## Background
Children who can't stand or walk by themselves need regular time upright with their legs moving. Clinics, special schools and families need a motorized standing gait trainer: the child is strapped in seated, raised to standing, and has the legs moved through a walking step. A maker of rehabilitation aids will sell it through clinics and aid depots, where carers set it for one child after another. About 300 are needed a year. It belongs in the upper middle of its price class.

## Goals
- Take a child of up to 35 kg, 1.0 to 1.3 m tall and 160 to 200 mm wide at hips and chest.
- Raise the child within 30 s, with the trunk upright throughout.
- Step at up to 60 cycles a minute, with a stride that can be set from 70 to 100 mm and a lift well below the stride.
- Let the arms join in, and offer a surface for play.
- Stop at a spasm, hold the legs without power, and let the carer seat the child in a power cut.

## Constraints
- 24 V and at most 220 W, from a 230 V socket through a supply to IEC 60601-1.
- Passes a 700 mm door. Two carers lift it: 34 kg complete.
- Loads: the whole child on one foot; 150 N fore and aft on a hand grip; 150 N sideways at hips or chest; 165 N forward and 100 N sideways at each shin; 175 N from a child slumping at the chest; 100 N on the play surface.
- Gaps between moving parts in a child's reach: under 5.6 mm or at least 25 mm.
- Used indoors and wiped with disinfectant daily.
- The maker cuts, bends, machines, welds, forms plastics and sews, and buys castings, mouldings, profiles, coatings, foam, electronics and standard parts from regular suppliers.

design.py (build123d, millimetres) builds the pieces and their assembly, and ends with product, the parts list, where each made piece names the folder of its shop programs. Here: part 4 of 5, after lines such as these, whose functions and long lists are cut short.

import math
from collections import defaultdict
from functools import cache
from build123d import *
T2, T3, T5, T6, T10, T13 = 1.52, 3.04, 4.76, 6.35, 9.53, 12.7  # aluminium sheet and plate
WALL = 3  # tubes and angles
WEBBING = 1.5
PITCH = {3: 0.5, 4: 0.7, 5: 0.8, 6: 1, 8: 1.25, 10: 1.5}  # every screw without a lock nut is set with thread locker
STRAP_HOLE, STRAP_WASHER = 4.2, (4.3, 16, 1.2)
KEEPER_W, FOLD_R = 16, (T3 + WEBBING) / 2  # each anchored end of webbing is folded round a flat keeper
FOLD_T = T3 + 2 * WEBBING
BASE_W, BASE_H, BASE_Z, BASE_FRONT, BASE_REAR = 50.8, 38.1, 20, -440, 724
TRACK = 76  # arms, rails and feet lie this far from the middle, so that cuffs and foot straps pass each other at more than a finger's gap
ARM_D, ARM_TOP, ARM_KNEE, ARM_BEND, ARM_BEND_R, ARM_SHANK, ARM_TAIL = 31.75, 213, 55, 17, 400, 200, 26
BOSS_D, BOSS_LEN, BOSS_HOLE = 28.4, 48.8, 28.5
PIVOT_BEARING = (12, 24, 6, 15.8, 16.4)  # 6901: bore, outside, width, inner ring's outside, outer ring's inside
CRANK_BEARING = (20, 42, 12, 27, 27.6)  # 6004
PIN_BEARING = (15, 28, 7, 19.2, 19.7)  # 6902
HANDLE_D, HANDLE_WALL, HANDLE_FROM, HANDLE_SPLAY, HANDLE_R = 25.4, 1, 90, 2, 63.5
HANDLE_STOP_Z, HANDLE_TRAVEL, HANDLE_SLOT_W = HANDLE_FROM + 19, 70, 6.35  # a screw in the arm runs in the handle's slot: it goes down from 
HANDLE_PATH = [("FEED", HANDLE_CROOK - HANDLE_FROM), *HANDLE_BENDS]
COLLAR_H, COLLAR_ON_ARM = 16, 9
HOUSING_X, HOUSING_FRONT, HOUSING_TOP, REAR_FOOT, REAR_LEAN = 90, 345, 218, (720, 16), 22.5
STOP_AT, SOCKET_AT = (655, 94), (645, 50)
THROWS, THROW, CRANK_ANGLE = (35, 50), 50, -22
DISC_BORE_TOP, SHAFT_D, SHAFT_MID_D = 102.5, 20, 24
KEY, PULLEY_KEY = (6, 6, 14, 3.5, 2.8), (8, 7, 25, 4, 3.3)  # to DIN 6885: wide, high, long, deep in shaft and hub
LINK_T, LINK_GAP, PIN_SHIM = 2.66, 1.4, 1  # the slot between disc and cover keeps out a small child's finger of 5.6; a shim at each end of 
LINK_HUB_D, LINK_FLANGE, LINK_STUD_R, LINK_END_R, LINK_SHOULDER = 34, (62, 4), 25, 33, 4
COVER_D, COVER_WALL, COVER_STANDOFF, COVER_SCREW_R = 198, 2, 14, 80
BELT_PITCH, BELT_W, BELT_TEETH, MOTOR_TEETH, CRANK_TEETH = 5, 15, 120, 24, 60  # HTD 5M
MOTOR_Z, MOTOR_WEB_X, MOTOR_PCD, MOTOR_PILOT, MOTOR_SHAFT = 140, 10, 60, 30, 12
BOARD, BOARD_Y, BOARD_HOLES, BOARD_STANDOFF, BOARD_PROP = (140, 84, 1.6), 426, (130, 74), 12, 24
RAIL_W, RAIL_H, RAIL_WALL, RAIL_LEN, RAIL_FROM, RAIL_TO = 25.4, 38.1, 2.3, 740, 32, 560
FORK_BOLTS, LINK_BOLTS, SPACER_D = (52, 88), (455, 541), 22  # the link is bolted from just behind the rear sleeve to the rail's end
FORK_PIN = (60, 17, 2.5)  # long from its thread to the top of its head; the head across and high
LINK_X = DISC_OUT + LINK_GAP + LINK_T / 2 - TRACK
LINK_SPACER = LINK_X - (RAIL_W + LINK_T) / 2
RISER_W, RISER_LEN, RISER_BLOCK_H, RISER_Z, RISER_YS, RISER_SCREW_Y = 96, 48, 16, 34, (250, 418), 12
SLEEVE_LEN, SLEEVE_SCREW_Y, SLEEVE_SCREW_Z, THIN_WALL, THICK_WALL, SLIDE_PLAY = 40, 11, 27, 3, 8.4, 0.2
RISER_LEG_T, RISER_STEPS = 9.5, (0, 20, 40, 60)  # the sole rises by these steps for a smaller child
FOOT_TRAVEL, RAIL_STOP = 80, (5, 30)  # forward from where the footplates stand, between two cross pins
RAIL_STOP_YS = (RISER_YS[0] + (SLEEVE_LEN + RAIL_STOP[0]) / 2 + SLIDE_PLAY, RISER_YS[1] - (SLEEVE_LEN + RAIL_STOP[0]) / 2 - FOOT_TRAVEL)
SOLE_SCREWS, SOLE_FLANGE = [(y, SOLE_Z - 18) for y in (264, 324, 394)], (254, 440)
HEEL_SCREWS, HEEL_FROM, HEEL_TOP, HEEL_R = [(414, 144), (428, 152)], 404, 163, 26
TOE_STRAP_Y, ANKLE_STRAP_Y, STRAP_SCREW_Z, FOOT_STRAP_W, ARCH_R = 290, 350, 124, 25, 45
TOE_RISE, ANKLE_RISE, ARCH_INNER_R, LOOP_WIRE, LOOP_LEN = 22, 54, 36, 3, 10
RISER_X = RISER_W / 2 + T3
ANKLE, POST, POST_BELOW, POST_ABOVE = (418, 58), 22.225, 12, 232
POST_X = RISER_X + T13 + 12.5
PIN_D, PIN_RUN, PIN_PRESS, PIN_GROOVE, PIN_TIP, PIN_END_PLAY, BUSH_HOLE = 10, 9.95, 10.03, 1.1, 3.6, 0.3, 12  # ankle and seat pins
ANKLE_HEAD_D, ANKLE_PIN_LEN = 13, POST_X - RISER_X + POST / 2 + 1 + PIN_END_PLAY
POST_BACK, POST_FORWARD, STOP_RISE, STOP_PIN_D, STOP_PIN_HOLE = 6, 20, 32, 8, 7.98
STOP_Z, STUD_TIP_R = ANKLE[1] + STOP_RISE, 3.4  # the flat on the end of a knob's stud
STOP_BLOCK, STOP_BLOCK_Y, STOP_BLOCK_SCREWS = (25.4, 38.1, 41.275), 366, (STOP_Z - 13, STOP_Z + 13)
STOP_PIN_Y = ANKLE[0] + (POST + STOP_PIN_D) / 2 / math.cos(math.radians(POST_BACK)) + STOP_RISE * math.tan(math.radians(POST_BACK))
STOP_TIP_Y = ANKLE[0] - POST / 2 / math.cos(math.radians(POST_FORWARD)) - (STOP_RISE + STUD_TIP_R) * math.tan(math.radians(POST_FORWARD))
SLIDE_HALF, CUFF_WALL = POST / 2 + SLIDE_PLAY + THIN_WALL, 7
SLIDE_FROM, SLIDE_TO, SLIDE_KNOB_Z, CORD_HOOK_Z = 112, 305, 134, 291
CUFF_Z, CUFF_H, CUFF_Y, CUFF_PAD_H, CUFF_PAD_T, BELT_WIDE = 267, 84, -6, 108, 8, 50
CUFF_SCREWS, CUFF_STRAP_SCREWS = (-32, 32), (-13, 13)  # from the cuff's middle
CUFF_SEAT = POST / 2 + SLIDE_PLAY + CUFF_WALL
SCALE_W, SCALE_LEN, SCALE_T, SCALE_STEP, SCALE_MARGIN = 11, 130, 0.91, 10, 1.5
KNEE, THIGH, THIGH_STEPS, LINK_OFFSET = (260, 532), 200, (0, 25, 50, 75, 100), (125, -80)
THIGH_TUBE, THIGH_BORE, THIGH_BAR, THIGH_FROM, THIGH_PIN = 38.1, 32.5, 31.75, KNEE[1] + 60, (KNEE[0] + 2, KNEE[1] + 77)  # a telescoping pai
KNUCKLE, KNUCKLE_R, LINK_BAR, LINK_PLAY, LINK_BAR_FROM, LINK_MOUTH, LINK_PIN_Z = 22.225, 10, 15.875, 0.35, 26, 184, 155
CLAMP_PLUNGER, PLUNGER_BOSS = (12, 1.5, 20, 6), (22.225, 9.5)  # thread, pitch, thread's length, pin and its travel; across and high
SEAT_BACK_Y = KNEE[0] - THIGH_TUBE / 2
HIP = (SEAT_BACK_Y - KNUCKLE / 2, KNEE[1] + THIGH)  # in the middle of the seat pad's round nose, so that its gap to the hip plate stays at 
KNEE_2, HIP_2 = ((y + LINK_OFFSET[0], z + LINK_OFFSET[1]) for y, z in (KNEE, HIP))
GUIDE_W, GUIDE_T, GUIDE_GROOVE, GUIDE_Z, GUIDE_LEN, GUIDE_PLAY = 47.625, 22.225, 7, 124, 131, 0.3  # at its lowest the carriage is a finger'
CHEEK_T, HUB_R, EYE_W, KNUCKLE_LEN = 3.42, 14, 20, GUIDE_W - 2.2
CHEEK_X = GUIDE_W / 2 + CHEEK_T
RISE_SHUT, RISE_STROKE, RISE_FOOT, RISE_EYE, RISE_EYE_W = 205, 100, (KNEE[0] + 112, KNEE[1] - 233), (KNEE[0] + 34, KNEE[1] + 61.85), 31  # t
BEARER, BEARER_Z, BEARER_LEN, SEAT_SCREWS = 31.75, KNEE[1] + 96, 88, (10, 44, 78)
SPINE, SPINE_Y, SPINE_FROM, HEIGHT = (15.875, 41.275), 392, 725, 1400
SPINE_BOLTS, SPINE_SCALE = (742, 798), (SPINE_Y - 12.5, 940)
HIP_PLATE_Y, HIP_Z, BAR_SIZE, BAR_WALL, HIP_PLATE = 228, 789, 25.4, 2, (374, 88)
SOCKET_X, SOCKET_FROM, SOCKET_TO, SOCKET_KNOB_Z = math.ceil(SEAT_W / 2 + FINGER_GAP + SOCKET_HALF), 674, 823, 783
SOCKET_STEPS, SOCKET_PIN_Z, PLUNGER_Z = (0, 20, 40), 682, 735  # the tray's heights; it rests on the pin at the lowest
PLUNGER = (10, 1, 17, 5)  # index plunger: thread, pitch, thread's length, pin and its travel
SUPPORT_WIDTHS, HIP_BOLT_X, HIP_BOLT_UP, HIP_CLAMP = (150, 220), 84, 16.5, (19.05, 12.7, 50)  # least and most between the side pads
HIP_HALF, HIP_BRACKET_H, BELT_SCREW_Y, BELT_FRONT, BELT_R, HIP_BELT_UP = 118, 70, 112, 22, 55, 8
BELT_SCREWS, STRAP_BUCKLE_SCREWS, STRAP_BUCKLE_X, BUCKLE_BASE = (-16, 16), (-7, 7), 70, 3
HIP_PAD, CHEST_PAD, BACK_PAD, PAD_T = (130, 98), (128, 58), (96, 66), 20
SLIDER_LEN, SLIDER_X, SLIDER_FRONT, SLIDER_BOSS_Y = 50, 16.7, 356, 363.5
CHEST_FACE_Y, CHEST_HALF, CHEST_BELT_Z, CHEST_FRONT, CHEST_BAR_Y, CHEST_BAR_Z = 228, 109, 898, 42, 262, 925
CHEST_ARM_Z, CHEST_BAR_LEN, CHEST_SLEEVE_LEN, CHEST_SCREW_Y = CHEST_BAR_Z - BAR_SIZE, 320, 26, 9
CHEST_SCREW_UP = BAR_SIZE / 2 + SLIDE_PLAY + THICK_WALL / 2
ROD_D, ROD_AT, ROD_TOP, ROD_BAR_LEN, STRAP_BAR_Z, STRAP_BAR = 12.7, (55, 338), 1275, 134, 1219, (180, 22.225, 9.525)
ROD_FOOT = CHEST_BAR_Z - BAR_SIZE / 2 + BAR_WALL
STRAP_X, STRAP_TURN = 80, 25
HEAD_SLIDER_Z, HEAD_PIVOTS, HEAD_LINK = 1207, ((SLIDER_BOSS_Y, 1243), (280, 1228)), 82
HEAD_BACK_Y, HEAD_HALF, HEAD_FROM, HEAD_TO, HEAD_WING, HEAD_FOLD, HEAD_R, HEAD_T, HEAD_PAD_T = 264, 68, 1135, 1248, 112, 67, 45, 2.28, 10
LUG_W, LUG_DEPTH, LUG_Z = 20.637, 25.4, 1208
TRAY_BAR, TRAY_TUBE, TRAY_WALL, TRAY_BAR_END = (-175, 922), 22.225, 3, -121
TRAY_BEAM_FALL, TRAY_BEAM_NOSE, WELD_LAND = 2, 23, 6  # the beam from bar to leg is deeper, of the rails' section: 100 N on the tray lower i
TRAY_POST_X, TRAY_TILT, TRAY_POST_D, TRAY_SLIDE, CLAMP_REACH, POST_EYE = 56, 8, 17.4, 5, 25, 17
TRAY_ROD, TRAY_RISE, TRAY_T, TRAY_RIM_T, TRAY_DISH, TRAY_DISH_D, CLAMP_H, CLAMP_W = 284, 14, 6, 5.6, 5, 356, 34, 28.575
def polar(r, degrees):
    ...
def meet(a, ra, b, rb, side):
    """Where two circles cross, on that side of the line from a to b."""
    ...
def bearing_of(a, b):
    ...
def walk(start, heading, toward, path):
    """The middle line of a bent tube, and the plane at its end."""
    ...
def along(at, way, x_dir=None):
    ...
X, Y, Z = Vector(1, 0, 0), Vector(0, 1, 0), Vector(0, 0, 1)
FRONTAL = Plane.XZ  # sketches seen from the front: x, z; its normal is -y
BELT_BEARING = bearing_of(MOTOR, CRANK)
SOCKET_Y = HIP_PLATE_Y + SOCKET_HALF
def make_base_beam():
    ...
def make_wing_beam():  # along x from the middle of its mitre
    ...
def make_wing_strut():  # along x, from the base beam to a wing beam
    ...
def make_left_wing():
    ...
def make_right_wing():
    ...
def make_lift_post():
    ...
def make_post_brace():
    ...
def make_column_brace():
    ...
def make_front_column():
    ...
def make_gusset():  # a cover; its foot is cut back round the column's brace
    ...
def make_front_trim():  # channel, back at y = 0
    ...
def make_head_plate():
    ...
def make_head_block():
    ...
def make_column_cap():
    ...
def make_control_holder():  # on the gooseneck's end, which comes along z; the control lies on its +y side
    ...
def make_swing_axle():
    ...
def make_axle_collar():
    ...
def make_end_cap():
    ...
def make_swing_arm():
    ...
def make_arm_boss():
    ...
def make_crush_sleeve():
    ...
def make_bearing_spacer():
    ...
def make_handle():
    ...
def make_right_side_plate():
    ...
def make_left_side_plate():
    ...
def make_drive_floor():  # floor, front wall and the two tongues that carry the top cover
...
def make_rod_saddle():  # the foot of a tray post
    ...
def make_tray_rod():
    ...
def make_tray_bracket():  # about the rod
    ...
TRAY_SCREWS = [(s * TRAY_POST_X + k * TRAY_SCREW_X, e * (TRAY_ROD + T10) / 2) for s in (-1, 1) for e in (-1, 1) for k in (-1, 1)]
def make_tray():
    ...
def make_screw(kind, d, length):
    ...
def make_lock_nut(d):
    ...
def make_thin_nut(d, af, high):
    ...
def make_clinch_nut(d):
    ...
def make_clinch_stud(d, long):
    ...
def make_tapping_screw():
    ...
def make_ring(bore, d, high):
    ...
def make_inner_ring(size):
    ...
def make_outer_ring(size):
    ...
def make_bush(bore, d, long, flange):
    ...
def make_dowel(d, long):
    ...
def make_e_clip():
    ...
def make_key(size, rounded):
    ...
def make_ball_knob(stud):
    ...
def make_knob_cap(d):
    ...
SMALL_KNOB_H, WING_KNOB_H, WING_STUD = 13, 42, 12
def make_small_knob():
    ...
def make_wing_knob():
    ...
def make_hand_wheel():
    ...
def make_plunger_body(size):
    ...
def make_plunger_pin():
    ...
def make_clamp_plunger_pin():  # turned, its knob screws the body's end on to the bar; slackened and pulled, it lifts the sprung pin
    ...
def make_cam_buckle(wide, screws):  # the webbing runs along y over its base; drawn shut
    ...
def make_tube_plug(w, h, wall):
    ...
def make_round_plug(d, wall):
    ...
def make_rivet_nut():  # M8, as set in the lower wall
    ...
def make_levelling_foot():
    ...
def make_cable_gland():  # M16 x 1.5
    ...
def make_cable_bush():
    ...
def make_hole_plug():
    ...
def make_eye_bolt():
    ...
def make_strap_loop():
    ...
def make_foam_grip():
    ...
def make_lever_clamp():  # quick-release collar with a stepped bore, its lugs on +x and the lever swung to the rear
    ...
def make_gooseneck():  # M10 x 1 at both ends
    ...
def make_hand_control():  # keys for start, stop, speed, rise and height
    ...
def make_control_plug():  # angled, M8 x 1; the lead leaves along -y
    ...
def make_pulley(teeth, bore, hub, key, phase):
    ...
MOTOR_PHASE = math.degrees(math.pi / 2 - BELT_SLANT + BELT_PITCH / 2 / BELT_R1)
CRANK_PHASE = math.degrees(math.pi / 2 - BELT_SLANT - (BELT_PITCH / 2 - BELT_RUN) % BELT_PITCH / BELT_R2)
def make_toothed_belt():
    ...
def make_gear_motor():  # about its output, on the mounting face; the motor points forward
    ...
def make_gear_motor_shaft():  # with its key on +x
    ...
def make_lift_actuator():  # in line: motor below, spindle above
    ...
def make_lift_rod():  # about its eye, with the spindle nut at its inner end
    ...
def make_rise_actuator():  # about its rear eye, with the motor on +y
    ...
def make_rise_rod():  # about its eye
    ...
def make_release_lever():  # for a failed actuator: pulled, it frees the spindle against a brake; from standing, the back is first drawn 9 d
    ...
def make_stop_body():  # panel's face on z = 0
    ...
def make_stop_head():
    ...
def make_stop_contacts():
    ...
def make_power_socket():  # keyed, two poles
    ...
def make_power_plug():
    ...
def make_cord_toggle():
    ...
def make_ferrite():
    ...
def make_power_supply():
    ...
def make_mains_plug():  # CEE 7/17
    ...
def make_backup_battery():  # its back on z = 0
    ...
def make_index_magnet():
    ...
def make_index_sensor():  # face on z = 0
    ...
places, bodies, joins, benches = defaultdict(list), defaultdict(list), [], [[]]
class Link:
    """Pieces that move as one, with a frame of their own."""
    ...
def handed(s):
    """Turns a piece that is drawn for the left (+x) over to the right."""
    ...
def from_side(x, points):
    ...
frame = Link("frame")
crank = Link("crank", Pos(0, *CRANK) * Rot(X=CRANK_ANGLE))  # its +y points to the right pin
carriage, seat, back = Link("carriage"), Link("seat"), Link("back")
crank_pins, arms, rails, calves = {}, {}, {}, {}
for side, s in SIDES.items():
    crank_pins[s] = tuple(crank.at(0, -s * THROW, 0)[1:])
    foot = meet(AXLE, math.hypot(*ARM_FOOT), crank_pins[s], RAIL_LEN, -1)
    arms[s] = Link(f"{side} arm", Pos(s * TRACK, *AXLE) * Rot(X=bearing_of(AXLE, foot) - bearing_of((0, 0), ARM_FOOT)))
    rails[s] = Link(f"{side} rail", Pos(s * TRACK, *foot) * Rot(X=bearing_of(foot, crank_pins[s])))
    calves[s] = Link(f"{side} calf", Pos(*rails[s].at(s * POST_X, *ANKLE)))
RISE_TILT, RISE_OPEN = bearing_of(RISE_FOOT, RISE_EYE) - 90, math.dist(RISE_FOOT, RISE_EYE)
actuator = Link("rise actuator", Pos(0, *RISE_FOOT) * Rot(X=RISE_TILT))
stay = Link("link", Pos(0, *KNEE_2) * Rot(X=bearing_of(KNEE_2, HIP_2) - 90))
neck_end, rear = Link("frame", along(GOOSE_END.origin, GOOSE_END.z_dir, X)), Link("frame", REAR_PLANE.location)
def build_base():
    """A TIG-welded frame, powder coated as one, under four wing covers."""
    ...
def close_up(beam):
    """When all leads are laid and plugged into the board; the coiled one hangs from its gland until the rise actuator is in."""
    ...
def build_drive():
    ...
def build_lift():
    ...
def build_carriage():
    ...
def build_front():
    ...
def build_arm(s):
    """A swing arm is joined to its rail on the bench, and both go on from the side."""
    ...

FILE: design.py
def build_rail(s):
    rail, out = rails[s], X * s
    rail.aside()
    tube = rail.put("Rail", Rot(Y=90 - 90 * s))
    rail.put("Scale strip", along((SCALE_W / 2, RISER_YS[0] - SLEEVE_LEN / 2 + 5, RAIL_H / 2), Z, -X), Z, 5, ("glue", tube))
    build_foot(s)
    for y in RAIL_STOP_YS:
        rail.put("Grooved pin 5x30", along((-s * RAIL_STOP[1] / 2, y, 0), out), out, RAIL_STOP[1], ("press", tube))
    rail.knob("Ball knob M8x40", (s * (RAIL_W / 2 + 40), RISER_YS[1], 0), out)
    for y in LINK_BOLTS:
        rail.put("Link spacer", along((s * RAIL_W / 2, y, 0), -out), out, RAIL_W)
    for y in FORK_BOLTS:
        for k in (-1, 1):
            rail.put("Fork spacer", along((k * RAIL_W / 2, y, 0), X * -k), X * k, RAIL_W / 2 + 1)
    rail.put("Rail plug", along((0, RAIL_TO, 0), Y, X), Y, 12, ("press", tube))
    rail.bring(rail.name, Y, 45)


def build_fork(s):
    """Only flush heads face the gusset; studs and nuts point outward, where nothing stands."""
    rail, out, fork = rails[s], X * s, RAIL_W / 2 + T13 + T5
    for k in (-1, 1):
        rail.put("Shim 12x16x1", along((k * BOSS_LEN / 2, 0, 0), X * k), X * k, 5)
        rail.put("Fork plate" if k == s else "Inner fork plate", Pos(X=k * (fork - T5 / 2)) * Rot(Y=90 - 90 * s), X * k, 8)
    rail.bolts("Countersunk screw M6x70", [(-s * fork, y, 0) for y in FORK_BOLTS], -out, 2 * fork)
    rail.put("Fork pin", along((s * (FORK_PIN[0] - fork), 0, 0), -out), -out, 78)
    rail.nuts("M10", [(s * fork, 0, 0)], out, out, 18)


def build_crank_end(s):
    """The rail link on its crank pin, under the disc cover."""
    rail, out = rails[s], X * s
    disc = Link("crank", crank.frame * along((0, 0, 0), out, Y * -s))  # z outward, x along the crank
    face = Link(rail.name, rail.frame * along((s * (HUB_FROM - TRACK), RAIL_LEN, 0), out, Y))  # z outward from the link's inner face
    disc.aside()
    link = rail.put("Rail link", Pos(X=s * LINK_X))
    face.clinch("Clinch stud M5x15", [(x, y, 0) for x, y in LINK_STUDS], -Z, link)
    hub = face.put("Link hub", way=Z, travel=16)
    face.nuts("M5", [(x, y, LINK_T + LINK_FLANGE[1]) for x, y in LINK_STUDS], Z, Z)
    face.bearing(6902, Location(), crank, hub, -Z)
    disc.put("Pin spacer", Pos(THROW, 0, HUB_FROM + PIN_BEARING[2]), Z, 15)
    face.bearing(6902, along((0, 0, HUB_LEN), -Z), crank, hub, Z)
    disc.put("Shim 15x19x1", Pos(THROW, 0, PIN_SHOULDER), -Z, 10)
    disc.put("Crank pin", Pos(X=THROW), -Z, 30)
    disc.put("Shim 15x19x1", Pos(THROW, 0, CARRIER_X - PIN_SHIM), Z, 10)
    disc.bring(rail.name + " link", Z, 20)
    rail.bolts("Button screw M6x65", [(s * (LINK_X + LINK_T / 2), y, 0) for y in LINK_BOLTS], out, RAIL_W + LINK_SPACER + LINK_T, -Z)
    disc.aside()
    carrier = disc.put("Cover carrier", Pos(Z=CARRIER_X))
    for x, y in COVER_SCREWS:
        disc.put("Cover standoff", Pos(x, y, CARRIER_X), -Z, 16, ("press", carrier))
    disc.bring(rail.name + " cover carrier", Z, 20)
    disc.washers("Large washer M8", [(THROW, 0, CARRIER_X + T6)], Z)
    disc.screws("Button screw M8x45", [(THROW, 0, CARRIER_X + T6 + 2)], Z)  # its tip stays 1.75 inside the disc
    disc.put("Disc cover", Pos(Z=COVER_RIM), Z, 30)
    disc.screws("Button screw M4x10", [(x, y, COVER_RIM + COVER_DEEP + COVER_WALL) for x, y in COVER_SCREWS], Z)


def riser_side(rail, k):
    side = rail.put("Riser side", Pos(X=k * (RISER_X - T3 / 2)))
    rail.clinch("Clinch nut M4", from_side(k * RISER_W / 2, STRAP_SCREWS), X * -k, side)


def build_foot(s):
    rail, out = rails[s], X * s
    rail.aside()
    riser_side(rail, s)
    rail.aside()
    plate = rail.put("Post plate", Pos(X=s * (RISER_X + T13 / 2)))
    rail.put("Ankle pin", along((s * RISER_X, *ANKLE), out), -out, ANKLE_PIN_LEN + PIN_TIP + 2, ("press", plate))
    rail.put("Dowel 8x24", along((s * RISER_X, STOP_PIN_Y, STOP_Z), out), out, 15, ("press", plate))
    rail.put("Stop block", Pos(s * (RISER_X + T13 + STOP_BLOCK[0] / 2), STOP_BLOCK_Y, STOP_Z), out, 20)
    rail.screws("Button screw M5x35", [(s * (RISER_X + T13 + STOP_BLOCK[0]), STOP_BLOCK_Y, z) for z in STOP_BLOCK_SCREWS], out)
    rail.bring(rail.name + " post plate", out, 20)
    for y in RISER_YS:
        rail.aside()
        rail.put("Riser block", Pos(Y=y) * handed(s))
        rail.put("Rail sleeve", Pos(Y=y) * handed(s), out, 20)
        rail.screws("Button screw M6x20", [(-s * (LEG_X + RISER_LEG_T), y + k * SLEEVE_SCREW_Y, SLEEVE_SCREW_Z) for k in (-1, 1)], -out)
        rail.bring(f"{rail.name} sleeve {y}", -out, 20)
    for piece, holes in (("Footplate", SOLE_SCREWS), ("Heel cup", HEEL_SCREWS)):
        rail.aside()
        sheet = rail.put(piece)
        for k in (-1, 1):
            rail.clinch("Clinch nut M5", from_side(k * (RISER_W / 2 - T3), holes), X * -k, sheet)
        if piece == "Footplate":
            rail.put("Tread", way=Z, travel=10, join=("glue", sheet))
        rail.bring(f"{rail.name} {piece.lower()}", -out, 20)
    rail.aside()
    riser_side(rail, -s)
    rail.bring(rail.name + " inner side", -out, 20)
    rail.screws("Countersunk screw M5x25", from_side(s * (RISER_X + T13), POST_PLATE_SCREWS), out)
    for k in (-1, 1):
        for size, holes in (("Button screw M5x12", RISER_SCREWS), ("Button screw M5x8", SOLE_SCREWS + HEEL_SCREWS)):
            rail.screws(size, from_side(k * RISER_X, [p for p in holes if k != s or p not in POST_PLATE_SCREWS]), X * k)
    for name, y in (("Toe", TOE_STRAP_Y), ("Ankle", ANKLE_STRAP_Y)):
        rail.aside()
        rail.put("Strap loop", along((-s * (ARCH_X + FOLD_R), y, ARCH_FOOT + HEM + LOOP_LEN / 2), X, Y))
        rail.put("Loop tab", Pos(Y=y) * handed(-s), in_place="threaded")
        rail.bring(f"{rail.name} {name.lower()} loop", -out, 10)
        rail.anchor((-s * RISER_X, y, STRAP_SCREW_Z), -out, Y, "Button screw M4x12")
        rail.put(name + " strap", Pos(Y=y) * handed(s), in_place="threaded")
        rail.anchor((s * RISER_X, y, STRAP_SCREW_Z), out, Y, "Button screw M4x12")
    rail.bring(rail.name + " foot", Y, RAIL_TO - RISER_YS[0] + SLEEVE_LEN)


def build_calf(s):
    rail, calf, out, stop_x = rails[s], calves[s], X * s, s * (RISER_X + T13 + STOP_BLOCK[0] / 2)
    rail.put("Thin nut M8", along((stop_x, STOP_BLOCK_Y - STOP_BLOCK[1] / 2, STOP_Z), -Y), -Y, 8)
    rail.knob("Ball knob M8x115", (stop_x, STOP_TIP_Y - 115, STOP_Z), -Y, travel=60)
    calf.aside()
    slide = calf.put("Cuff slide", handed(s))
    cuff = Pos(-s * POST_X, CUFF_Y, CUFF_Z) * Rot(Y=90 - 90 * s)
    shell = calf.put("Cuff shell", cuff, -out, 10)
    calf.put("Cuff strap", cuff, Z, 80, ("glue", shell))  # what is stuck on the shell is the hook tape, from which the strap peels off
    for size, screws, under in (("Button screw M5x10", CUFF_SCREWS, CUFF_SEAT + T3), ("Button screw M5x12", CUFF_STRAP_SCREWS, CUFF_SEAT + T3 + WEBBING)):
        calf.washers("Washer M5", [(-s * under, 0, CUFF_Z + z) for z in screws], -out)
        calf.screws(size, [(-s * (under + 1), 0, CUFF_Z + z) for z in screws], -out)
    calf.put("Cuff pad", cuff, Z, 100, ("glue", shell))
    calf.put("Eye bolt", along((s * (POST / 2 + SLIDE_PLAY + THICK_WALL), 0, CORD_HOOK_Z), out, Z), out, 10)
    calf.put("Scale strip", along((-s * 7 - SCALE_W / 2, -SLIDE_HALF, SLIDE_FROM + 2), -Y, X), -Y, 3, ("glue", slide))
    post = calf.put("Calf post", way=-Z, travel=130)
    calf.knob("Ball knob M8x12", (s * (POST / 2 + 12), 0, SLIDE_KNOB_Z), out)
    for k in (-1, 1):
        calf.put("Bush 10x12x5", along((k * POST / 2, 0, 0), X * k), X * k, 6, ("press", post))
    calf.bring(calf.name, out, 32)
    rail.put("E-clip 8", along((s * (RISER_X + ANKLE_PIN_LEN + 0.05), *ANKLE), out, Y), -Y, 14)


def pin_through(link, at, spacers_from=None, pin="Link pin", half=PIN_HALF):
    for s in (-1, 1) if spacers_from else ():
        link.put("Eye spacer", along((s * (EYE_W / 2 + 0.1), *at), X * s), spacers_from, 30)
    link.put(pin, along((0, *at), X), -X, 80)
    link.put("E-clip 8", along((half + 0.05, *at), X, Y), -Y, 14)


def bushes(link, at, half, seat):
    for s in (-1, 1):
        link.put("Bush 10x12x10", along((s * half, *at), X * s), X * s, 11, ("press", seat))


def lock_telescope(link, at, bar, tube):
    """A screw, only nipped up on its thread locker, that keeps the bar in its tube, and a plunger that drops into the next hole and clamps the play out."""
    link.screws("Button screw M5x6", [(-tube / 2, *at)], -X)
    link.unit(["Clamp plunger", "Clamp plunger pin"], along((bar / 2 + CLAMP_PLUNGER[2], *at), X), X, 22)


def build_thigh():
    """Two TIG-welded halves, one in the other."""
    seat.aside()
    bar = seat.put("Thigh bar")
    levers = {s: seat.put("Rise lever", Pos(X=s * (THIGH_BAR + T6) / 2), X * s, 10, ("weld", bar)) for s in (-1, 1)}
    for s, lever in levers.items():
        seat.put("Bush 10x12x10", along((s * (THIGH_BAR / 2 + T6), *KNEE), X * s), X * s, 11, ("press", lever))
    seat.put("Thigh plug", Pos(0, KNEE[0], THIGH_BAR_TOP), Z, 12, ("press", bar))
    seat.aside()
    tube = seat.put("Thigh tube")
    seat.put("Plunger boss", along((THIGH_TUBE / 2, *THIGH_PIN), X), X, 10, ("weld", tube))
    knuckle = seat.put("Knuckle", Pos(0, *HIP) * Rot(X=-90), -Y, 10, ("weld", tube))
    for s in (-1, 1):
        seat.put("Seat bearer", Pos(s * THIGH_TUBE / 2, SEAT_BACK_Y, BEARER_Z + BEARER_LEN * (s < 0)) * Rot(Y=90 - 90 * s), X * s, 10, ("weld", tube))
    bushes(seat, HIP, KNUCKLE_LEN / 2, knuckle)
    seat.bring("thigh tube", Z, THIGH_BAR_TOP + 4 - THIGH_FROM)
    lock_telescope(seat, THIGH_PIN, THIGH_BAR, THIGH_TUBE)
    seat.bring("thigh", Z, 40)
    for s in (-1, 1):
        carriage.put("Shim 10x16x0.5", along((s * (GUIDE_W / 2 - 0.55), *KNEE), X * s), -Y, 25)
    pin_through(carriage, KNEE)


def link_half(piece, z, way):
    tube = stay.put(piece)
    knuckle = stay.put("Knuckle", along((0, 0, z), -way, X), way, 10, ("weld", tube))
    bushes(stay, (0, z), KNUCKLE_LEN / 2, knuckle)


def build_link():
    stay.aside()
    link_half("Link tube", 0, -Z)
    stay.aside()
    link_half("Link bar", LINK_LEN, Z)
    stay.bring("link bar", Z, LINK_LEN)
    lock_telescope(stay, (0, LINK_PIN_Z), LINK_BAR, 2 * (LINK_ROOM + THIN_WALL))
    stay.bring("link", Z, 40)
    pin_through(carriage, KNEE_2)


def build_seat():
    ram = Link("rise rod", actuator.frame * Pos(Z=RISE_OPEN))
    actuator.step([actuator.copy("Rise actuator"), actuator.copy("Rise actuator lever"), ram.copy("Rise actuator rod")], Y, 110)
    pin_through(carriage, RISE_FOOT, -Z)
    build_thigh()
    pin_through(seat, RISE_EYE, pin="Lever pin", half=LEVER_PIN_HALF)
    build_link()
    back.aside()
    bar = back.put("Hip bar")
    for s in (-1, 1):
        back.put("Hip cheek", Pos(X=s * (CHEEK_X - CHEEK_T / 2)), Y, 30, ("weld", bar))
    sockets = {s: back.put("Hip socket", Pos(s * SOCKET_X, SOCKET_Y) * handed(s), X * s, 10, ("weld", bar)) for s in (-1, 1)}
    for s, socket in sockets.items():
        back.put("Grooved pin 5x30", along((s * SOCKET_X, SOCKET_Y - RAIL_STOP[1] / 2, SOCKET_PIN_Z), Y), Y, RAIL_STOP[1] + 2, ("press", socket))
    back.aside()
    column = back.put("Back column")
    for k in (0, 1):
        back.put("Scale strip", along((-SPINE[0] / 2, SPINE_SCALE[0] + SCALE_W / 2, SPINE_SCALE[1] + k * SCALE_LEN), -X, -Y), -X, 3, ("glue", column))
    for s in (-1, 1):
        for z in SPINE_BOLTS:
            back.put("Column packer", along((s * SPINE[0] / 2, SPINE_Y, z), X * -s), X * s, 10)
    back.bring("back column", Y, 50)
    back.bolts("Button screw M6x65", [(-CHEEK_X, SPINE_Y, z) for z in SPINE_BOLTS], -X, 2 * CHEEK_X)
    back.bring("hip frame", Z, 130)
    pin_through(back, HIP)
    pin_through(back, HIP_2)
    seat.aside()
    pan = seat.put("Seat pan")
    seat.clinch("Clinch stud M5x15", [(x, SEAT_BACK_Y - T3, z) for x, z in SEAT_STUDS], -Y, pan)
    seat.put("Seat pad", FRONTAL.offset(T3 - SEAT_BACK_Y).location, -Y, 40, ("glue", pan))
    seat.bring("seat pan", -Y, 40)
    seat.nuts("M5", [(x, SEAT_BACK_Y + WALL, z) for x, z in SEAT_STUDS], Y, Y)
    return column

def belt_nuts(s, half, z, sheet):
    back.clinch("Clinch nut M5", [(s * (half - T5), BELT_SCREW_Y, z + up) for up in BELT_SCREWS], X * -s, sheet)


def build_belt(name, half, z):
    """Anchored on the left, and drawn tight through a cam buckle on the right."""
    buckle = back.put("Belt buckle", along((-half, BELT_SCREW_Y, z), -X, Z), -X, 10)
    back.screws("Countersunk screw M5x10", [(-half - BUCKLE_BASE, BELT_SCREW_Y, z + up) for up in BELT_SCREWS], -X)
    back.put(name, Pos(Z=z), join=("clamp", buckle), in_place="threaded")
    back.put("Belt keeper", along((half + WEBBING, BELT_SCREW_Y, z), X, Z), Z, BELT_WIDE + 2)
    back.washers("Washer M5", [(half + FOLD_T, BELT_SCREW_Y, z + up) for up in BELT_SCREWS], X)
    back.screws("Button screw M5x14", [(half + FOLD_T + 1, BELT_SCREW_Y, z + up) for up in BELT_SCREWS], X)


def build_chest():
    """A TIG-welded frame that slides on the back column, and the two sides that slide on it."""
    top, under = CHEST_BAR_Z + BAR_SIZE / 2, CHEST_BAR_Z - BAR_SIZE / 2
    back.aside()
    arm = back.put("Chest arm")
    back.put("Chest slider", Pos(Z=CHEST_ARM_Z - SLIDER_LEN / 2), Y, 10, ("weld", arm))
    plate = back.put("Chest plate", way=-Y, travel=10, join=("weld", arm))
    bar, _ = (back.put(piece, way=Z, travel=10, join=("weld", arm)) for piece in ("Chest bar", "Rod bar"))
    back.put("Back pad", along((0, CHEST_FACE_Y, CHEST_BELT_Z), -Y, X), -Y, 10, ("glue", plate))
    for s in (-1, 1):
        back.put("Strap buckle", along((s * STRAP_BUCKLE_X, CHEST_BAR_Y, under), -Z, -X), -Z, 10)
    back.bolts("Countersunk screw M5x35", [(x, CHEST_BAR_Y, under - BUCKLE_BASE) for x in STRAP_BUCKLE_XS], -Z, BUCKLE_BASE + BAR_SIZE)
    for s in (-1, 1):
        back.put("Shoulder rod", Pos(s * ROD_AT[0], ROD_AT[1], ROD_FOOT), Z, BAR_SIZE + 2)
        back.screws("Button screw M6x16", [(s * ROD_AT[0], ROD_AT[1], under)], -Z)
        back.aside()
        side = back.put("Chest side", Pos(X=s * (CHEST_HALF - T5 / 2)))
        belt_nuts(s, CHEST_HALF, CHEST_BELT_Z, side)
        back.put("Chest sleeve", along((s * CHEST_HALF, CHEST_BAR_Y, CHEST_BAR_Z), X * s, Z), X * s, 10)
        back.screws("Cap screw M5x16", [(s * (CHEST_HALF - T5), CHEST_BAR_Y + k * CHEST_SCREW_Y, CHEST_BAR_Z + CHEST_SCREW_UP) for k in (-1, 1)], X * -s)
        back.put("Chest pad", along((s * (CHEST_HALF - T5), CHEST_FRONT + BELT_R + CHEST_PAD[0] / 2, CHEST_BELT_Z), X * -s, Y), X * -s, 10, ("glue", side))
        back.bring(f"chest side {s + 2}", X * s, CHEST_BAR_LEN / 2 - CHEST_HALF + 10)
        back.knob("Wing knob", (s * (CHEST_HALF + CHEST_SLEEVE_LEN / 2), CHEST_BAR_Y, top + WING_STUD), Z, WING_KNOB_H, "Wing knob cap")
        back.put("Chest plug", along((s * CHEST_BAR_LEN / 2, CHEST_BAR_Y, CHEST_BAR_Z), X * s, Y), X * s, 12, ("press", bar))
    back.bring("chest support", Z, HEIGHT - CHEST_ARM_Z + SLIDER_LEN)
    back.knob("Ball knob M8x12", (-SPINE[0] / 2 - 12, SPINE_Y, CHEST_ARM_Z), -X)


def build_supports(column):
    plate = back.put("Hip plate", way=-Y, travel=10)
    for s in (-1, 1):
        back.aside()
        bracket = back.put("Hip bracket", Pos(Z=HIP_Z) * Rot(Y=90 - 90 * s))
        belt_nuts(s, HIP_HALF, HIP_Z + HIP_BELT_UP, bracket)
        back.bring(f"hip bracket {s + 2}", -Y, 10)
        back.put("Hip clamp", Pos(s * HIP_BOLT_X, HIP_PLATE_Y + BAR_SIZE + HIP_CLAMP[1] / 2, HIP_Z), Y, 10)
        back.screws("Button screw M6x45", [(s * HIP_BOLT_X, HIP_PLATE_Y - T3 - T5, HIP_Z + k * HIP_BOLT_UP) for k in (-1, 1)], -Y)
        back.put("Hip pad", along((s * (HIP_HALF - T5), BELT_FRONT + 48 + HIP_PAD[0] / 2, HIP_Z + 6), X * -s, Y), X * -s, 10, ("glue", bracket))
    back.put("Back pad", along((0, HIP_PLATE_Y - T3, HIP_Z), -Y, X), -Y, 10, ("glue", plate))
    build_chest()
    build_belt("Hip belt", HIP_HALF, HIP_Z + HIP_BELT_UP)
    build_belt("Chest belt", CHEST_HALF, CHEST_BELT_Z)
    back.aside()
    back.put("Strap bar", Pos(0, ROD_AT[1], STRAP_BAR_Z))
    for s in (-1, 1):
        hanger = Link("back", Pos(s * STRAP_X, ROD_AT[1], STRAP_BAR_Z) * Rot(Z=90 - s * (90 + STRAP_TURN)))
        strap = hanger.put("Shoulder strap", way=-Z, travel=10)
        hanger.anchor((0, 0, 0), -Z, Y, "Button screw M4x16")
        down, outward, (out, r) = polar(1, SHOULDER_LEAN - 90), polar(1, SHOULDER_LEAN), SHOULDER_BEND
        top = Vector(out, -WEBBING / 2 - r) + outward * (r + WEBBING / 2) + down * SHOULDER_DROP
        hanger.put("Shoulder pad", along((top.X, 0, top.Y), (outward.X, 0, outward.Y), Y), X, 5, ("sew", strap))
    back.bring("shoulder straps", Z, 60)
    back.screws("Set screw M5x6", [(s * ROD_AT[0], ROD_AT[1] - ROD_D / 2 - 6, STRAP_BAR_Z + STRAP_BAR[2] / 2) for s in (-1, 1)], -Y)
    back.aside()
    lug = back.put("Head lug")
    shell = back.put("Head shell", way=-Y, travel=10)
    back.screws("Button screw M5x12", [(0, HEAD_BACK_Y - HEAD_T, z) for z in LUG_SCREWS], -Y)
    back.put("Head pad", way=-Y, travel=20, join=("glue", shell))
    elbow = meet(HEAD_PIVOTS[0], HEAD_LINK, HEAD_PIVOTS[1], HEAD_LINK, -1)
    for s in (-1, 1):
        back.put("Head link", Pos(s * (LUG_W + T6) / 2, *HEAD_PIVOTS[1]) * Rot(X=bearing_of(HEAD_PIVOTS[1], elbow)), X * s, 10)
    back.bolts("Cap screw M6x40", [(-LUG_W / 2 - T6, *HEAD_PIVOTS[1])], -X, LUG_W + 2 * T6)
    back.put("Head spacer", along((-LUG_W / 2, *elbow), X), Z, 25)
    for s in (-1, 1):
        back.put("Head link", Pos(s * (SLIDER_X + T6 / 2), *HEAD_PIVOTS[0]) * Rot(X=bearing_of(HEAD_PIVOTS[0], elbow)), X * s, 10)
    back.put("Head slider", Pos(Z=HEAD_SLIDER_Z), Y, 25)
    back.bolts("Cap screw M6x55", from_side(-SLIDER_X - T6, [elbow, HEAD_PIVOTS[0]]), -X, 2 * (SLIDER_X + T6))
    back.bring("head support", Z, HEIGHT - HEAD_SLIDER_Z)
    back.knob("Ball knob M8x40", (-SPINE[0] / 2 - 40, SPINE_Y, HEAD_SLIDER_Z + SLIDER_LEN / 2), -X)
    back.put("Column plug", Pos(0, SPINE_Y, HEIGHT - 2), Z, 12, ("press", column))


clamps = Link("back", TRAY_FRAME * Pos(Y=-CLAMP_REACH))
tray = Link("back", clamps.frame * Pos(0, -TRAY_SLIDE, CLAMP_H / 2 + POST_EYE))


def build_tray():
    back.aside()
    beam = back.put("Tray beam", TRAY_BEAM_FRAME)
    arm = back.put("Tray arm", way=-X, travel=RAIL_W + 2 * WELD_LAND, join=("weld", beam))
    back.put("Tray leg", Pos(SOCKET_X, SOCKET_Y), -Z, 10, ("weld", beam))
    for y, way in ((-TRAY_BEAM_NOSE, -Y), (TRAY_BEAM_END, Y)):
        Link(back.name, TRAY_BEAM_FRAME).put("Rail plug", along((0, y, 0), way, X), way, 12, ("press", beam))
    for s in (1, -1):
        clamps.put("Tray clamp", Pos(X=s * TRAY_POST_X), -X, s * TRAY_POST_X - TRAY_BAR_END + CLAMP_W, ("clamp", arm))
    clamps.screws("Set screw M5x10", [(s * TRAY_POST_X, CLAMP_REACH, CLAMP_H / 2) for s in (-1, 1)], Z)
    for x, way in ((TRAY_BAR_END, -X), (TRAY_BAR_ROOT, X)):
        back.put("Tray arm plug", along((x, *TRAY_BAR), way), way, 12, ("press", arm))
    for s in (-1, 1):
        clamps.put("Rod saddle", Pos(s * TRAY_POST_X, 0, CLAMP_H / 2), Z, 10)
        clamps.put("Tray post", Pos(s * TRAY_POST_X, 0, CLAMP_H / 2), Z, POST_STUD + SADDLE[1] + 2)
        tray.put("Tray rod", along((s * TRAY_POST_X, 0, 0), Y), -Y, TRAY_ROD / 2 + 20)
        clamps.put("Hand wheel", along((s * TRAY_POST_X, 0, -CLAMP_H / 2), -Z), -Z, 14)
        for e in (-1, 1):
            tray.put("Tray bracket", Pos(s * TRAY_POST_X, e * (TRAY_ROD + T10) / 2), Y * e, 10)
            tray.screws("Button screw M5x20", [(s * TRAY_POST_X, e * (TRAY_ROD / 2 + T10), 0)], Y * e)
    tray.put("Tray", Pos(Z=TRAY_RISE), Z, 20)
    # the tray's screws have a nylon patch: thread locker would craze the PETG
    tray.washers("Large washer M4", [(x, y, TRAY_RISE + TRAY_T) for x, y in TRAY_SCREWS], Z)
    tray.screws("Button screw M4x12", [(x, y, TRAY_RISE + TRAY_T + 1) for x, y in TRAY_SCREWS], Z)
    back.bring("tray", Z, SOCKET_TO - SOCKET_FROM)
    for s in (-1, 1):
        bore, out = SOCKET_X + BAR_SIZE / 2 + SLIDE_PLAY, X * s
        back.put("Plunger nut", along((s * (bore + THICK_WALL), SOCKET_Y, PLUNGER_Z), out), out, 8)
        back.unit(["Index plunger", "Index plunger pin"], along((s * (bore + PLUNGER[2] + 0.3), SOCKET_Y, PLUNGER_Z), out), out, 24)
        reach = SOCKET_X + BAR_SIZE / 2 + 12 if s > 0 else bore + THICK_WALL  # on the leg's flat, or screwed home in the spare socket
        back.knob("Ball knob M8x12", (s * reach, SOCKET_Y, SOCKET_KNOB_Z), out)


def build_handle(s):
    arm, turn, tube = arms[s], Rot(Z=s * HANDLE_SPLAY), f"Swing arm-{(s + 3) // 2}"
    collar = arm.put("Lever clamp", Pos(Z=ARM_TOP - COLLAR_ON_ARM) * Rot(Z=-125 if s < 0 else 170), Z, 20, ("clamp", tube))
    arm.aside()
    handle = arm.put("Handle", turn)
    arm.put("Foam grip", turn, join=("glue", handle), in_place="threaded")
    end = walk((0, 0, HANDLE_FROM), Z, -Y, HANDLE_PATH)[1]
    Link(arm.name, arm.frame * turn).put("Handle plug", along(end.origin, end.z_dir), end.z_dir, 12, ("press", handle))
    arm.bring(arm.name + " handle", Z, ARM_TOP - HANDLE_FROM + COLLAR_H)
    arm.screws("Button screw M5x6", [(ARM_D / 2, 0, HANDLE_STOP_Z)], X)
    joins.append([collar, handle, "clamp"])


FERRITE_AT, SUPPLY_AT, MAINS_AT, TOGGLE = (-140, 700, 11), (-262, 915, 0), (-272, 700, 18), (36, 40, 160)
base_beam = build_base()
build_lift()
build_drive()
build_front()
close_up(base_beam)
build_carriage()
back_column = build_seat()
for s in (-1, 1):
    for build in (build_arm, build_crank_end, build_calf, build_handle):
        build(s)
    calves[s].put("Cord toggle", Pos(s * TOGGLE[0], *TOGGLE[1:]), X * s, 20)
build_supports(back_column)
build_tray()
frame.put("Power plug", along((-HOUSING_X, *SOCKET_AT), -X), -X, 10)
frame.put("Ferrite", along(FERRITE_AT, Y), Z, 20)
frame.put("Power supply", Pos(*SUPPLY_AT), Z, 20)
frame.put("Mains plug", along(MAINS_AT, -Y, X), Z, 20)


def copies(name, piece):
    return [place * piece for place in places[name]]


if __name__ == "__main__":
    assembly = Compound(children=[
        *copies("Base beam", make_base_beam()),  # Base beam
        *copies("Wing beam", make_wing_beam()),  # Wing beam
        *copies("Wing strut", make_wing_strut()),  # Wing strut
        *copies("Left wing", make_left_wing()),  # Left wing
        *copies("Right wing", make_right_wing()),  # Right wing
        *copies("Lift post", make_lift_post()),  # Lift post
        *copies("Post brace", make_post_brace()),  # Post brace
        *copies("Column brace", make_column_brace()),  # Column brace
        *copies("Front column", make_front_column()),  # Front column
        *copies("Gusset", make_gusset()),  # Gusset
        *copies("Front trim", make_front_trim()),  # Front trim
        *copies("Head plate", make_head_plate()),  # Head plate
        *copies("Head block", make_head_block()),  # Head block
        *copies("Column cap", make_column_cap()),  # Column cap
        *copies("Control holder", make_control_holder()),  # Control holder
        *copies("Swing axle", make_swing_axle()),  # Swing axle
        *copies("Axle collar", make_axle_collar()),  # Axle collar
        *copies("End cap", make_end_cap()),  # End cap
        *copies("Swing arm", make_swing_arm()),  # Swing arm
        *copies("Arm boss", make_arm_boss()),  # Arm boss
        *copies("Crush sleeve", make_crush_sleeve()),  # Crush sleeve
        *copies("Bearing spacer", make_bearing_spacer()),  # Bearing spacer
        *copies("Handle", make_handle()),  # Handle
        *copies("Right side plate", make_right_side_plate()),  # Right side plate
        *copies("Left side plate", make_left_side_plate()),  # Left side plate
        *copies("Drive floor", make_drive_floor()),  # Drive floor
        *copies("Rear plate", make_rear_plate()),  # Rear plate
        *copies("Top cover", make_top_cover()),  # Top cover
        *copies("Cord arm", make_cord_arm()),  # Cord arm
        *copies("Cord pulley", make_cord_pulley()),  # Cord pulley
        *copies("Bearing housing", make_bearing_housing()),  # Bearing housing
        *copies("Crank shaft", make_crank_shaft()),  # Crank shaft
        *copies("Crank disc", make_crank_disc()),  # Crank disc
        *copies("Crank pin", make_crank_pin()),  # Crank pin
        *copies("Pin spacer", make_pin_spacer()),  # Pin spacer
        *copies("Cover carrier", make_cover_carrier()),  # Cover carrier
        *copies("Disc cover", make_disc_cover()),  # Disc cover
        *copies("Motor bracket", make_motor_bracket()),  # Motor bracket
        *copies("Control board", make_control_board()),  # Control board
        *copies("Rail", make_rail()),  # Rail
        *copies("Fork spacer", make_fork_spacer()),  # Fork spacer
        *copies("Link spacer", make_link_spacer()),  # Link spacer
        *copies("Fork plate", make_fork_plate()),  # Fork plate
        *copies("Inner fork plate", make_inner_fork_plate()),  # Inner fork plate
        *copies("Fork pin", make_fork_pin()),  # Fork pin
        *copies("Rail link", make_rail_link()),  # Rail link
        *copies("Link hub", make_link_hub()),  # Link hub
        *copies("Rail sleeve", make_rail_sleeve()),  # Rail sleeve
        *copies("Riser block", make_riser_block()),  # Riser block
        *copies("Riser side", make_riser_side()),  # Riser side
        *copies("Footplate", make_footplate()),  # Footplate
        *copies("Tread", make_tread()),  # Tread
        *copies("Heel cup", make_heel_cup()),  # Heel cup
        *copies("Toe strap", make_toe_strap()),  # Toe strap
        *copies("Ankle strap", make_ankle_strap()),  # Ankle strap
        *copies("Loop tab", make_loop_tab()),  # Loop tab
        *copies("Strap keeper", make_strap_keeper()),  # Strap keeper
        *copies("Post plate", make_post_plate()),  # Post plate
        *copies("Ankle pin", make_ankle_pin()),  # Ankle pin
        *copies("Stop block", make_stop_block()),  # Stop block
        *copies("Calf post", make_calf_post()),  # Calf post
        *copies("Cuff slide", make_cuff_slide()),  # Cuff slide
        *copies("Scale strip", make_scale_strip()),  # Scale strip
        *copies("Cuff shell", make_cuff_shell()),  # Cuff shell
        *copies("Cuff pad", make_cuff_pad()),  # Cuff pad
        *copies("Cuff strap", make_cuff_strap()),  # Cuff strap
        *copies("Guide block", make_guide_block()),  # Guide block
        *copies("Carriage cheek", make_carriage_cheek()),  # Carriage cheek
        *copies("Cheek tie", make_cheek_tie()),  # Cheek tie
        *copies("Thigh bar", make_thigh_bar()),  # Thigh bar
        *copies("Rise lever", make_rise_lever()),  # Rise lever
        *copies("Thigh tube", make_thigh_tube()),  # Thigh tube
        *copies("Plunger boss", make_plunger_boss()),  # Plunger boss
        *copies("Knuckle", make_knuckle()),  # Knuckle
        *copies("Link tube", make_link_tube()),  # Link tube
        *copies("Link bar", make_link_bar()),  # Link bar
        *copies("Link pin", make_link_pin()),  # Link pin
        *copies("Lever pin", make_lever_pin()),  # Lever pin
        *copies("Eye spacer", make_eye_spacer()),  # Eye spacer
        *copies("Seat bearer", make_seat_bearer()),  # Seat bearer
        *copies("Seat pan", make_seat_pan()),  # Seat pan
        *copies("Seat pad", make_seat_pad()),  # Seat pad
        *copies("Hip pad", make_hip_pad()),  # Hip pad
        *copies("Chest pad", make_chest_pad()),  # Chest pad
        *copies("Back pad", make_back_pad()),  # Back pad
        *copies("Hip cheek", make_hip_cheek()),  # Hip cheek
        *copies("Hip bar", make_hip_bar()),  # Hip bar
        *copies("Hip clamp", make_hip_clamp()),  # Hip clamp
        *copies("Hip socket", make_hip_socket()),  # Hip socket
        *copies("Hip plate", make_hip_plate()),  # Hip plate
        *copies("Hip bracket", make_hip_bracket()),  # Hip bracket
        *copies("Belt keeper", make_belt_keeper()),  # Belt keeper
        *copies("Hip belt", make_hip_belt()),  # Hip belt
        *copies("Chest belt", make_chest_belt()),  # Chest belt
        *copies("Back column", make_back_column()),  # Back column
        *copies("Column packer", make_column_packer()),  # Column packer
        *copies("Chest slider", make_chest_slider()),  # Chest slider
        *copies("Head slider", make_head_slider()),  # Head slider
        *copies("Chest arm", make_chest_arm()),  # Chest arm
        *copies("Chest bar", make_chest_bar()),  # Chest bar
        *copies("Rod bar", make_rod_bar()),  # Rod bar
        *copies("Chest plate", make_chest_plate()),  # Chest plate
        *copies("Chest sleeve", make_chest_sleeve()),  # Chest sleeve
        *copies("Chest side", make_chest_side()),  # Chest side
        *copies("Shoulder rod", make_shoulder_rod()),  # Shoulder rod
        *copies("Strap bar", make_strap_bar()),  # Strap bar
        *copies("Shoulder strap", make_shoulder_strap()),  # Shoulder strap
        *copies("Shoulder pad", make_shoulder_pad()),  # Shoulder pad
        *copies("Head link", make_head_link()),  # Head link
        *copies("Head spacer", make_head_spacer()),  # Head spacer
        *copies("Head lug", make_head_lug()),  # Head lug
        *copies("Head shell", make_head_shell()),  # Head shell
        *copies("Head pad", make_head_pad()),  # Head pad
        *copies("Tray arm", make_tray_arm()),  # Tray arm
        *copies("Tray beam", make_tray_beam()),  # Tray beam
        *copies("Tray leg", make_tray_leg()),  # Tray leg
        *copies("Tray clamp", make_tray_clamp()),  # Tray clamp
        *copies("Tray post", make_tray_post()),  # Tray post
        *copies("Rod saddle", make_rod_saddle()),  # Rod saddle
        *copies("Tray rod", make_tray_rod()),  # Tray rod
        *copies("Tray bracket", make_tray_bracket()),  # Tray bracket
        *copies("Tray", make_tray()),  # Tray
        *copies("Base plug", make_tube_plug(BASE_W, BASE_H, WALL)),  # Base plug
        *copies("Rail plug", make_tube_plug(RAIL_W, RAIL_H, RAIL_WALL)),  # Rail plug
        *copies("Column plug", make_tube_plug(*SPINE, WALL)),  # Column plug
        *copies("Chest plug", make_tube_plug(BAR_SIZE, BAR_SIZE, BAR_WALL)),  # Chest plug
        *copies("Thigh plug", make_tube_plug(THIGH_BAR, THIGH_BAR, WALL)),  # Thigh plug
        *copies("Arm plug", make_round_plug(ARM_D, WALL)),  # Arm plug
        *copies("Handle plug", make_round_plug(HANDLE_D, HANDLE_WALL)),  # Handle plug
        *copies("Tray arm plug", make_round_plug(TRAY_TUBE, TRAY_WALL)),  # Tray arm plug
        *copies("Rivet nut", make_rivet_nut()),  # Rivet nut
        *copies("Levelling foot", make_levelling_foot()),  # Levelling foot
        *copies("Board standoff", make_ring(3, 4.2, BOARD_STANDOFF)),  # Board standoff
        *copies("Cover standoff", make_ring(4, 7.1, COVER_STANDOFF)),  # Cover standoff
        *copies("Gear motor", make_gear_motor()),  # Gear motor
        *copies("Gear motor shaft", make_gear_motor_shaft()),  # Gear motor shaft
        *copies("Motor pulley", make_pulley(MOTOR_TEETH, MOTOR_SHAFT, 27, (4, 1.8), MOTOR_PHASE)),  # Motor pulley
        *copies("Crank pulley", make_pulley(CRANK_TEETH, SHAFT_MID_D, 50, (PULLEY_KEY[0], PULLEY_KEY[4]), CRANK_PHASE - BELT_BEARING + CRANK_ANGLE)),  # Crank pulley
        *copies("Toothed belt", make_toothed_belt()),  # Toothed belt
        *copies("Disc key", make_key(KEY, False)),  # Disc key
        *copies("Pulley key", make_key(PULLEY_KEY, True)),  # Pulley key
        *copies("Bearing 6004 outer ring", make_outer_ring(CRANK_BEARING)),  # Bearing 6004 outer ring
        *copies("Bearing 6004 inner ring", make_inner_ring(CRANK_BEARING)),  # Bearing 6004 inner ring
        *copies("Bearing 6901 outer ring", make_outer_ring(PIVOT_BEARING)),  # Bearing 6901 outer ring
        *copies("Bearing 6901 inner ring", make_inner_ring(PIVOT_BEARING)),  # Bearing 6901 inner ring
        *copies("Bearing 6902 outer ring", make_outer_ring(PIN_BEARING)),  # Bearing 6902 outer ring
        *copies("Bearing 6902 inner ring", make_inner_ring(PIN_BEARING)),  # Bearing 6902 inner ring
        *copies("Bush 10x12x5", make_bush(10, 12, 5, 18)),  # Bush 10x12x5
        *copies("Bush 10x12x10", make_bush(10, 12, 10, 18)),  # Bush 10x12x10
        *copies("Shim 10x16x0.5", make_ring(10.1, 16, 0.5)),  # Shim 10x16x0.5
        *copies("Shim 12x16x1", make_ring(12.1, 16, 1)),  # Shim 12x16x1
        *copies("Shim 15x19x1", make_ring(15.1, 19, PIN_SHIM)),  # Shim 15x19x1
        *copies("Shim 20x26x1", make_ring(20.1, 26, 1)),  # Shim 20x26x1
        *copies("Large washer M8", make_ring(8.4, 24, 2)),  # Large washer M8
        *copies("Large washer M4", make_ring(4.3, 12, 1)),  # Large washer M4
        *copies("Grooved pin 5x24", make_dowel(5, 24)),  # Grooved pin 5x24
        *copies("Grooved pin 5x30", make_dowel(*RAIL_STOP)),  # Grooved pin 5x30
        *copies("Dowel 8x24", make_dowel(STOP_PIN_D, 24)),  # Dowel 8x24
        *copies("Clinch nut M4", make_clinch_nut(4)),  # Clinch nut M4
        *copies("Clinch nut M5", make_clinch_nut(5)),  # Clinch nut M5
        *copies("Clinch nut M6", make_clinch_nut(6)),  # Clinch nut M6
        *copies("Clinch stud M5x15", make_clinch_stud(5, 15)),  # Clinch stud M5x15
        *copies("Tapping screw", make_tapping_screw()),  # Tapping screw
        *copies("Thin nut M8", make_thin_nut(8, 13, 4)),  # Thin nut M8
        *copies("Washer M5", make_ring(5.3, 10, 1)),  # Washer M5
        *copies("Washer M6", make_ring(6.4, 12, 1.6)),  # Washer M6
        *copies("Strap washer", make_ring(*STRAP_WASHER)),  # Strap washer
        *copies("E-clip 8", make_e_clip()),  # E-clip 8
        *copies("Ball knob M8x12", make_ball_knob(12)),  # Ball knob M8x12
        *copies("Ball knob M8x40", make_ball_knob(40)),  # Ball knob M8x40
        *copies("Ball knob M8x115", make_ball_knob(115)),  # Ball knob M8x115
        *copies("Knob cap", make_knob_cap(18)),  # Knob cap
        *copies("Small knob", make_small_knob()),  # Small knob
        *copies("Small cap", make_knob_cap(15)),  # Small cap
        *copies("Wing knob", make_wing_knob()),  # Wing knob
        *copies("Wing knob cap", make_knob_cap(15)),  # Wing knob cap
        *copies("Hand wheel", make_hand_wheel()),  # Hand wheel
        *copies("Index plunger", make_plunger_body(PLUNGER)),  # Index plunger
        *copies("Index plunger pin", make_plunger_pin()),  # Index plunger pin
        *copies("Plunger nut", make_thin_nut(10, 16, 5)),  # Plunger nut
        *copies("Clamp plunger", make_plunger_body(CLAMP_PLUNGER)),  # Clamp plunger
        *copies("Clamp plunger pin", make_clamp_plunger_pin()),  # Clamp plunger pin

        *copies("Belt buckle", make_cam_buckle(BELT_WIDE, BELT_SCREWS)),  # Belt buckle
        *copies("Strap buckle", make_cam_buckle(FOOT_STRAP_W, STRAP_BUCKLE_SCREWS)),  # Strap buckle
        *copies("Strap loop", make_strap_loop()),  # Strap loop
        *copies("Eye bolt", make_eye_bolt()),  # Eye bolt
        *copies("Lever clamp", make_lever_clamp()),  # Lever clamp
        *copies("Foam grip", make_foam_grip()),  # Foam grip
        *copies("Gooseneck", make_gooseneck()),  # Gooseneck
        *copies("Gooseneck nut", make_thin_nut(10, 16, 5)),  # Gooseneck nut
        *copies("Hand control", make_hand_control()),  # Hand control
        *copies("Control plug", make_control_plug()),  # Control plug
        *copies("Lift actuator", make_lift_actuator()),  # Lift actuator
        *copies("Lift actuator rod", make_lift_rod()),  # Lift actuator rod
        *copies("Rise actuator", make_rise_actuator()),  # Rise actuator
        *copies("Rise actuator rod", make_rise_rod()),  # Rise actuator rod
        *copies("Rise actuator lever", make_release_lever()),  # Rise actuator lever
        *copies("Stop button", make_stop_body()),  # Stop button
        *copies("Stop button head", make_stop_head()),  # Stop button head
        *copies("Stop button ring", make_ring(16, 20, 4)),  # Stop button ring
        *copies("Stop button contacts", make_stop_contacts()),  # Stop button contacts
        *copies("Power socket", make_power_socket()),  # Power socket
        *copies("Socket nut", make_thin_nut(16, 19, 2.5)),  # Socket nut
        *copies("Power plug", make_power_plug()),  # Power plug
        *copies("Cord toggle", make_cord_toggle()),  # Cord toggle
        *copies("Ferrite", make_ferrite()),  # Ferrite
        *copies("Power supply", make_power_supply()),  # Power supply
        *copies("Mains plug", make_mains_plug()),  # Mains plug
        *copies("Backup battery", make_backup_battery()),  # Backup battery
        *copies("Index magnet", make_index_magnet()),  # Index magnet
        *copies("Index sensor", make_index_sensor()),  # Index sensor
        *copies("Sensor nut", make_thin_nut(8, 13, 4)),  # Sensor nut
        *copies("Cable bush", make_cable_bush()),  # Cable bush
        *copies("Hole plug", make_hole_plug()),  # Hole plug
        *copies("Cable gland", make_cable_gland()),  # Cable gland
        *copies("Gland nut", make_thin_nut(16, 19, 2.8)),  # Gland nut
        *copies("Button screw M3x6", make_screw("Button", 3, 6)),  # Button screw M3x6
        *copies("Button screw M4x10", make_screw("Button", 4, 10)),  # Button screw M4x10
        *copies("Button screw M4x12", make_screw("Button", 4, 12)),  # Button screw M4x12
        *copies("Button screw M4x16", make_screw("Button", 4, 16)),  # Button screw M4x16
        *copies("Button screw M5x6", make_screw("Button", 5, 6)),  # Button screw M5x6
        *copies("Button screw M5x8", make_screw("Button", 5, 8)),  # Button screw M5x8
        *copies("Button screw M5x10", make_screw("Button", 5, 10)),  # Button screw M5x10
        *copies("Button screw M5x12", make_screw("Button", 5, 12)),  # Button screw M5x12
        *copies("Button screw M5x14", make_screw("Button", 5, 14)),  # Button screw M5x14
        *copies("Button screw M5x16", make_screw("Button", 5, 16)),  # Button screw M5x16
        *copies("Button screw M5x20", make_screw("Button", 5, 20)),  # Button screw M5x20
        *copies("Button screw M5x35", make_screw("Button", 5, 35)),  # Button screw M5x35
        *copies("Button screw M5x50", make_screw("Button", 5, 50)),  # Button screw M5x50
        *copies("Button screw M6x16", make_screw("Button", 6, 16)),  # Button screw M6x16
        *copies("Button screw M6x20", make_screw("Button", 6, 20)),  # Button screw M6x20
        *copies("Button screw M6x45", make_screw("Button", 6, 45)),  # Button screw M6x45
        *copies("Button screw M6x50", make_screw("Button", 6, 50)),  # Button screw M6x50
        *copies("Button screw M6x65", make_screw("Button", 6, 65)),  # Button screw M6x65
        *copies("Button screw M8x16", make_screw("Button", 8, 16)),  # Button screw M8x16
        *copies("Button screw M8x45", make_screw("Button", 8, 45)),  # Button screw M8x45
        *copies("Button screw M8x60", make_screw("Button", 8, 60)),  # Button screw M8x60
        *copies("Cap screw M5x16", make_screw("Cap", 5, 16)),  # Cap screw M5x16
        *copies("Cap screw M6x40", make_screw("Cap", 6, 40)),  # Cap screw M6x40
        *copies("Cap screw M6x55", make_screw("Cap", 6, 55)),  # Cap screw M6x55
        *copies("Cap screw M6x65", make_screw("Cap", 6, 65)),  # Cap screw M6x65
        *copies("Countersunk screw M5x10", make_screw("Countersunk", 5, 10)),  # Countersunk screw M5x10
        *copies("Countersunk screw M5x25", make_screw("Countersunk", 5, 25)),  # Countersunk screw M5x25
        *copies("Countersunk screw M5x35", make_screw("Countersunk", 5, 35)),  # Countersunk screw M5x35
        *copies("Countersunk screw M6x20", make_screw("Countersunk", 6, 20)),  # Countersunk screw M6x20
        *copies("Countersunk screw M6x70", make_screw("Countersunk", 6, 70)),  # Countersunk screw M6x70
        *copies("Lock nut M5", make_lock_nut(5)),  # Lock nut M5
        *copies("Lock nut M6", make_lock_nut(6)),  # Lock nut M6
        *copies("Lock nut M8", make_lock_nut(8)),  # Lock nut M8
        *copies("Lock nut M10", make_lock_nut(10)),  # Lock nut M10
        *copies("Set screw M5x6", make_screw("Set", 5, 6)),  # Set screw M5x6
        *copies("Set screw M5x10", make_screw("Set", 5, 10)),  # Set screw M5x10
    ])

    BAR = PLATE = "aluminium 6061-T6"
    SHEET, PROFILE, ALLOY, POM, WEB = "aluminium 5052-H32", "aluminium 6063-T6", "alloy steel 42CrMo4", "acetal (POM)", "fabric"
    WHITE, BLACK, BRIGHT, ZINC, CLOTH, FOAM = "white paint", "black plastic", "aluminium", "zinc steel", "#1b1b1d fabric", "#171719 rubber"
    GEAR_MOTOR = "worm gear motor 24 V 150 W 7 A, 20:1, 150 rpm, 6 N m, with Hall encoder and spring-applied brake 0.5 N m, 24 V 8 W"
    LIFT_ACTUATOR = "in-line electric linear actuator 24 V 2.5 A, 1500 N, 6 mm/s, stroke 150, with end switches and reed pulse output"
    RISE_ACTUATOR = "electric linear actuator 24 V 3 A, 3000 N, 4 mm/s, stroke 100, with end switches, reed pulse output and braked quick release"
    STOP_BUTTON = "red mushroom emergency stop for a 16 mm hole, latching, turn to release, two NC contacts 24 V 2 A"
    INDEX_PLUNGER = "index plunger M10x1, pin 5, travel 5, no rest position"
    CLAMPING_PLUNGER = "clamping index plunger M12x1.5 with knob 28, pin 6, travel 6, no rest position"
    STANDARDS = {"Cap screw": "ISO4762", "Button screw": "ISO7380", "Countersunk screw": "ISO10642", "Set screw": "ISO4026", "Lock nut": "ISO7040"}

    def made(folder, material, finish, **more):
        return {"folder": folder, "material": material, "finish": finish, **more}

    def bought(name, finish, material, grams, **more):
        return {"bought": name, "finish": finish, "material": material, "grams": grams, **more}

    def male(d, at, way, long, pitch=None):
        return {"male": True, "d": d, "pitch": pitch or PITCH[d], "from": list(at), "to": list(Vector(at) + way * long)}

    def female(*thread):
        return {**male(*thread), "male": False}

    def knob(stud):
        return bought(f"ball knob 38 with hub, stud M8 x {stud}", BLACK, "PA6 and steel", 28 + stud // 3, threads=[male(8, (0, 0, 0), -Z, stud)])

    pieces = {
        "Base beam": made("base_beam", BAR, WHITE),
        "Wing beam": made("wing_beam", BAR, WHITE),
        "Wing strut": made("wing_strut", BAR, WHITE),
        "Left wing": made("left_wing", "ABS", "white plastic"),
        "Right wing": made("right_wing", "ABS", "white plastic"),
        "Lift post": made("lift_post", BAR, WHITE),
        "Post brace": made("post_brace", PLATE, WHITE),
        "Column brace": made("column_brace", PLATE, WHITE),
        "Front column": made("front_column", BAR, WHITE),
        "Gusset": made("gusset", SHEET, "#5d626e paint"),
        "Front trim": made("front_trim", "PVC", BLACK),
        "Head plate": made("head_plate", SHEET, WHITE),
        "Head block": made("head_block", POM, "#8d8d90 plastic"),
        "Column cap": made("column_cap", "PA12", BLACK),
        "Control holder": made("control_holder", SHEET, BRIGHT),
        "Swing axle": made("swing_axle", ALLOY, ZINC),
        "Axle collar": made("axle_collar", BAR, BRIGHT),
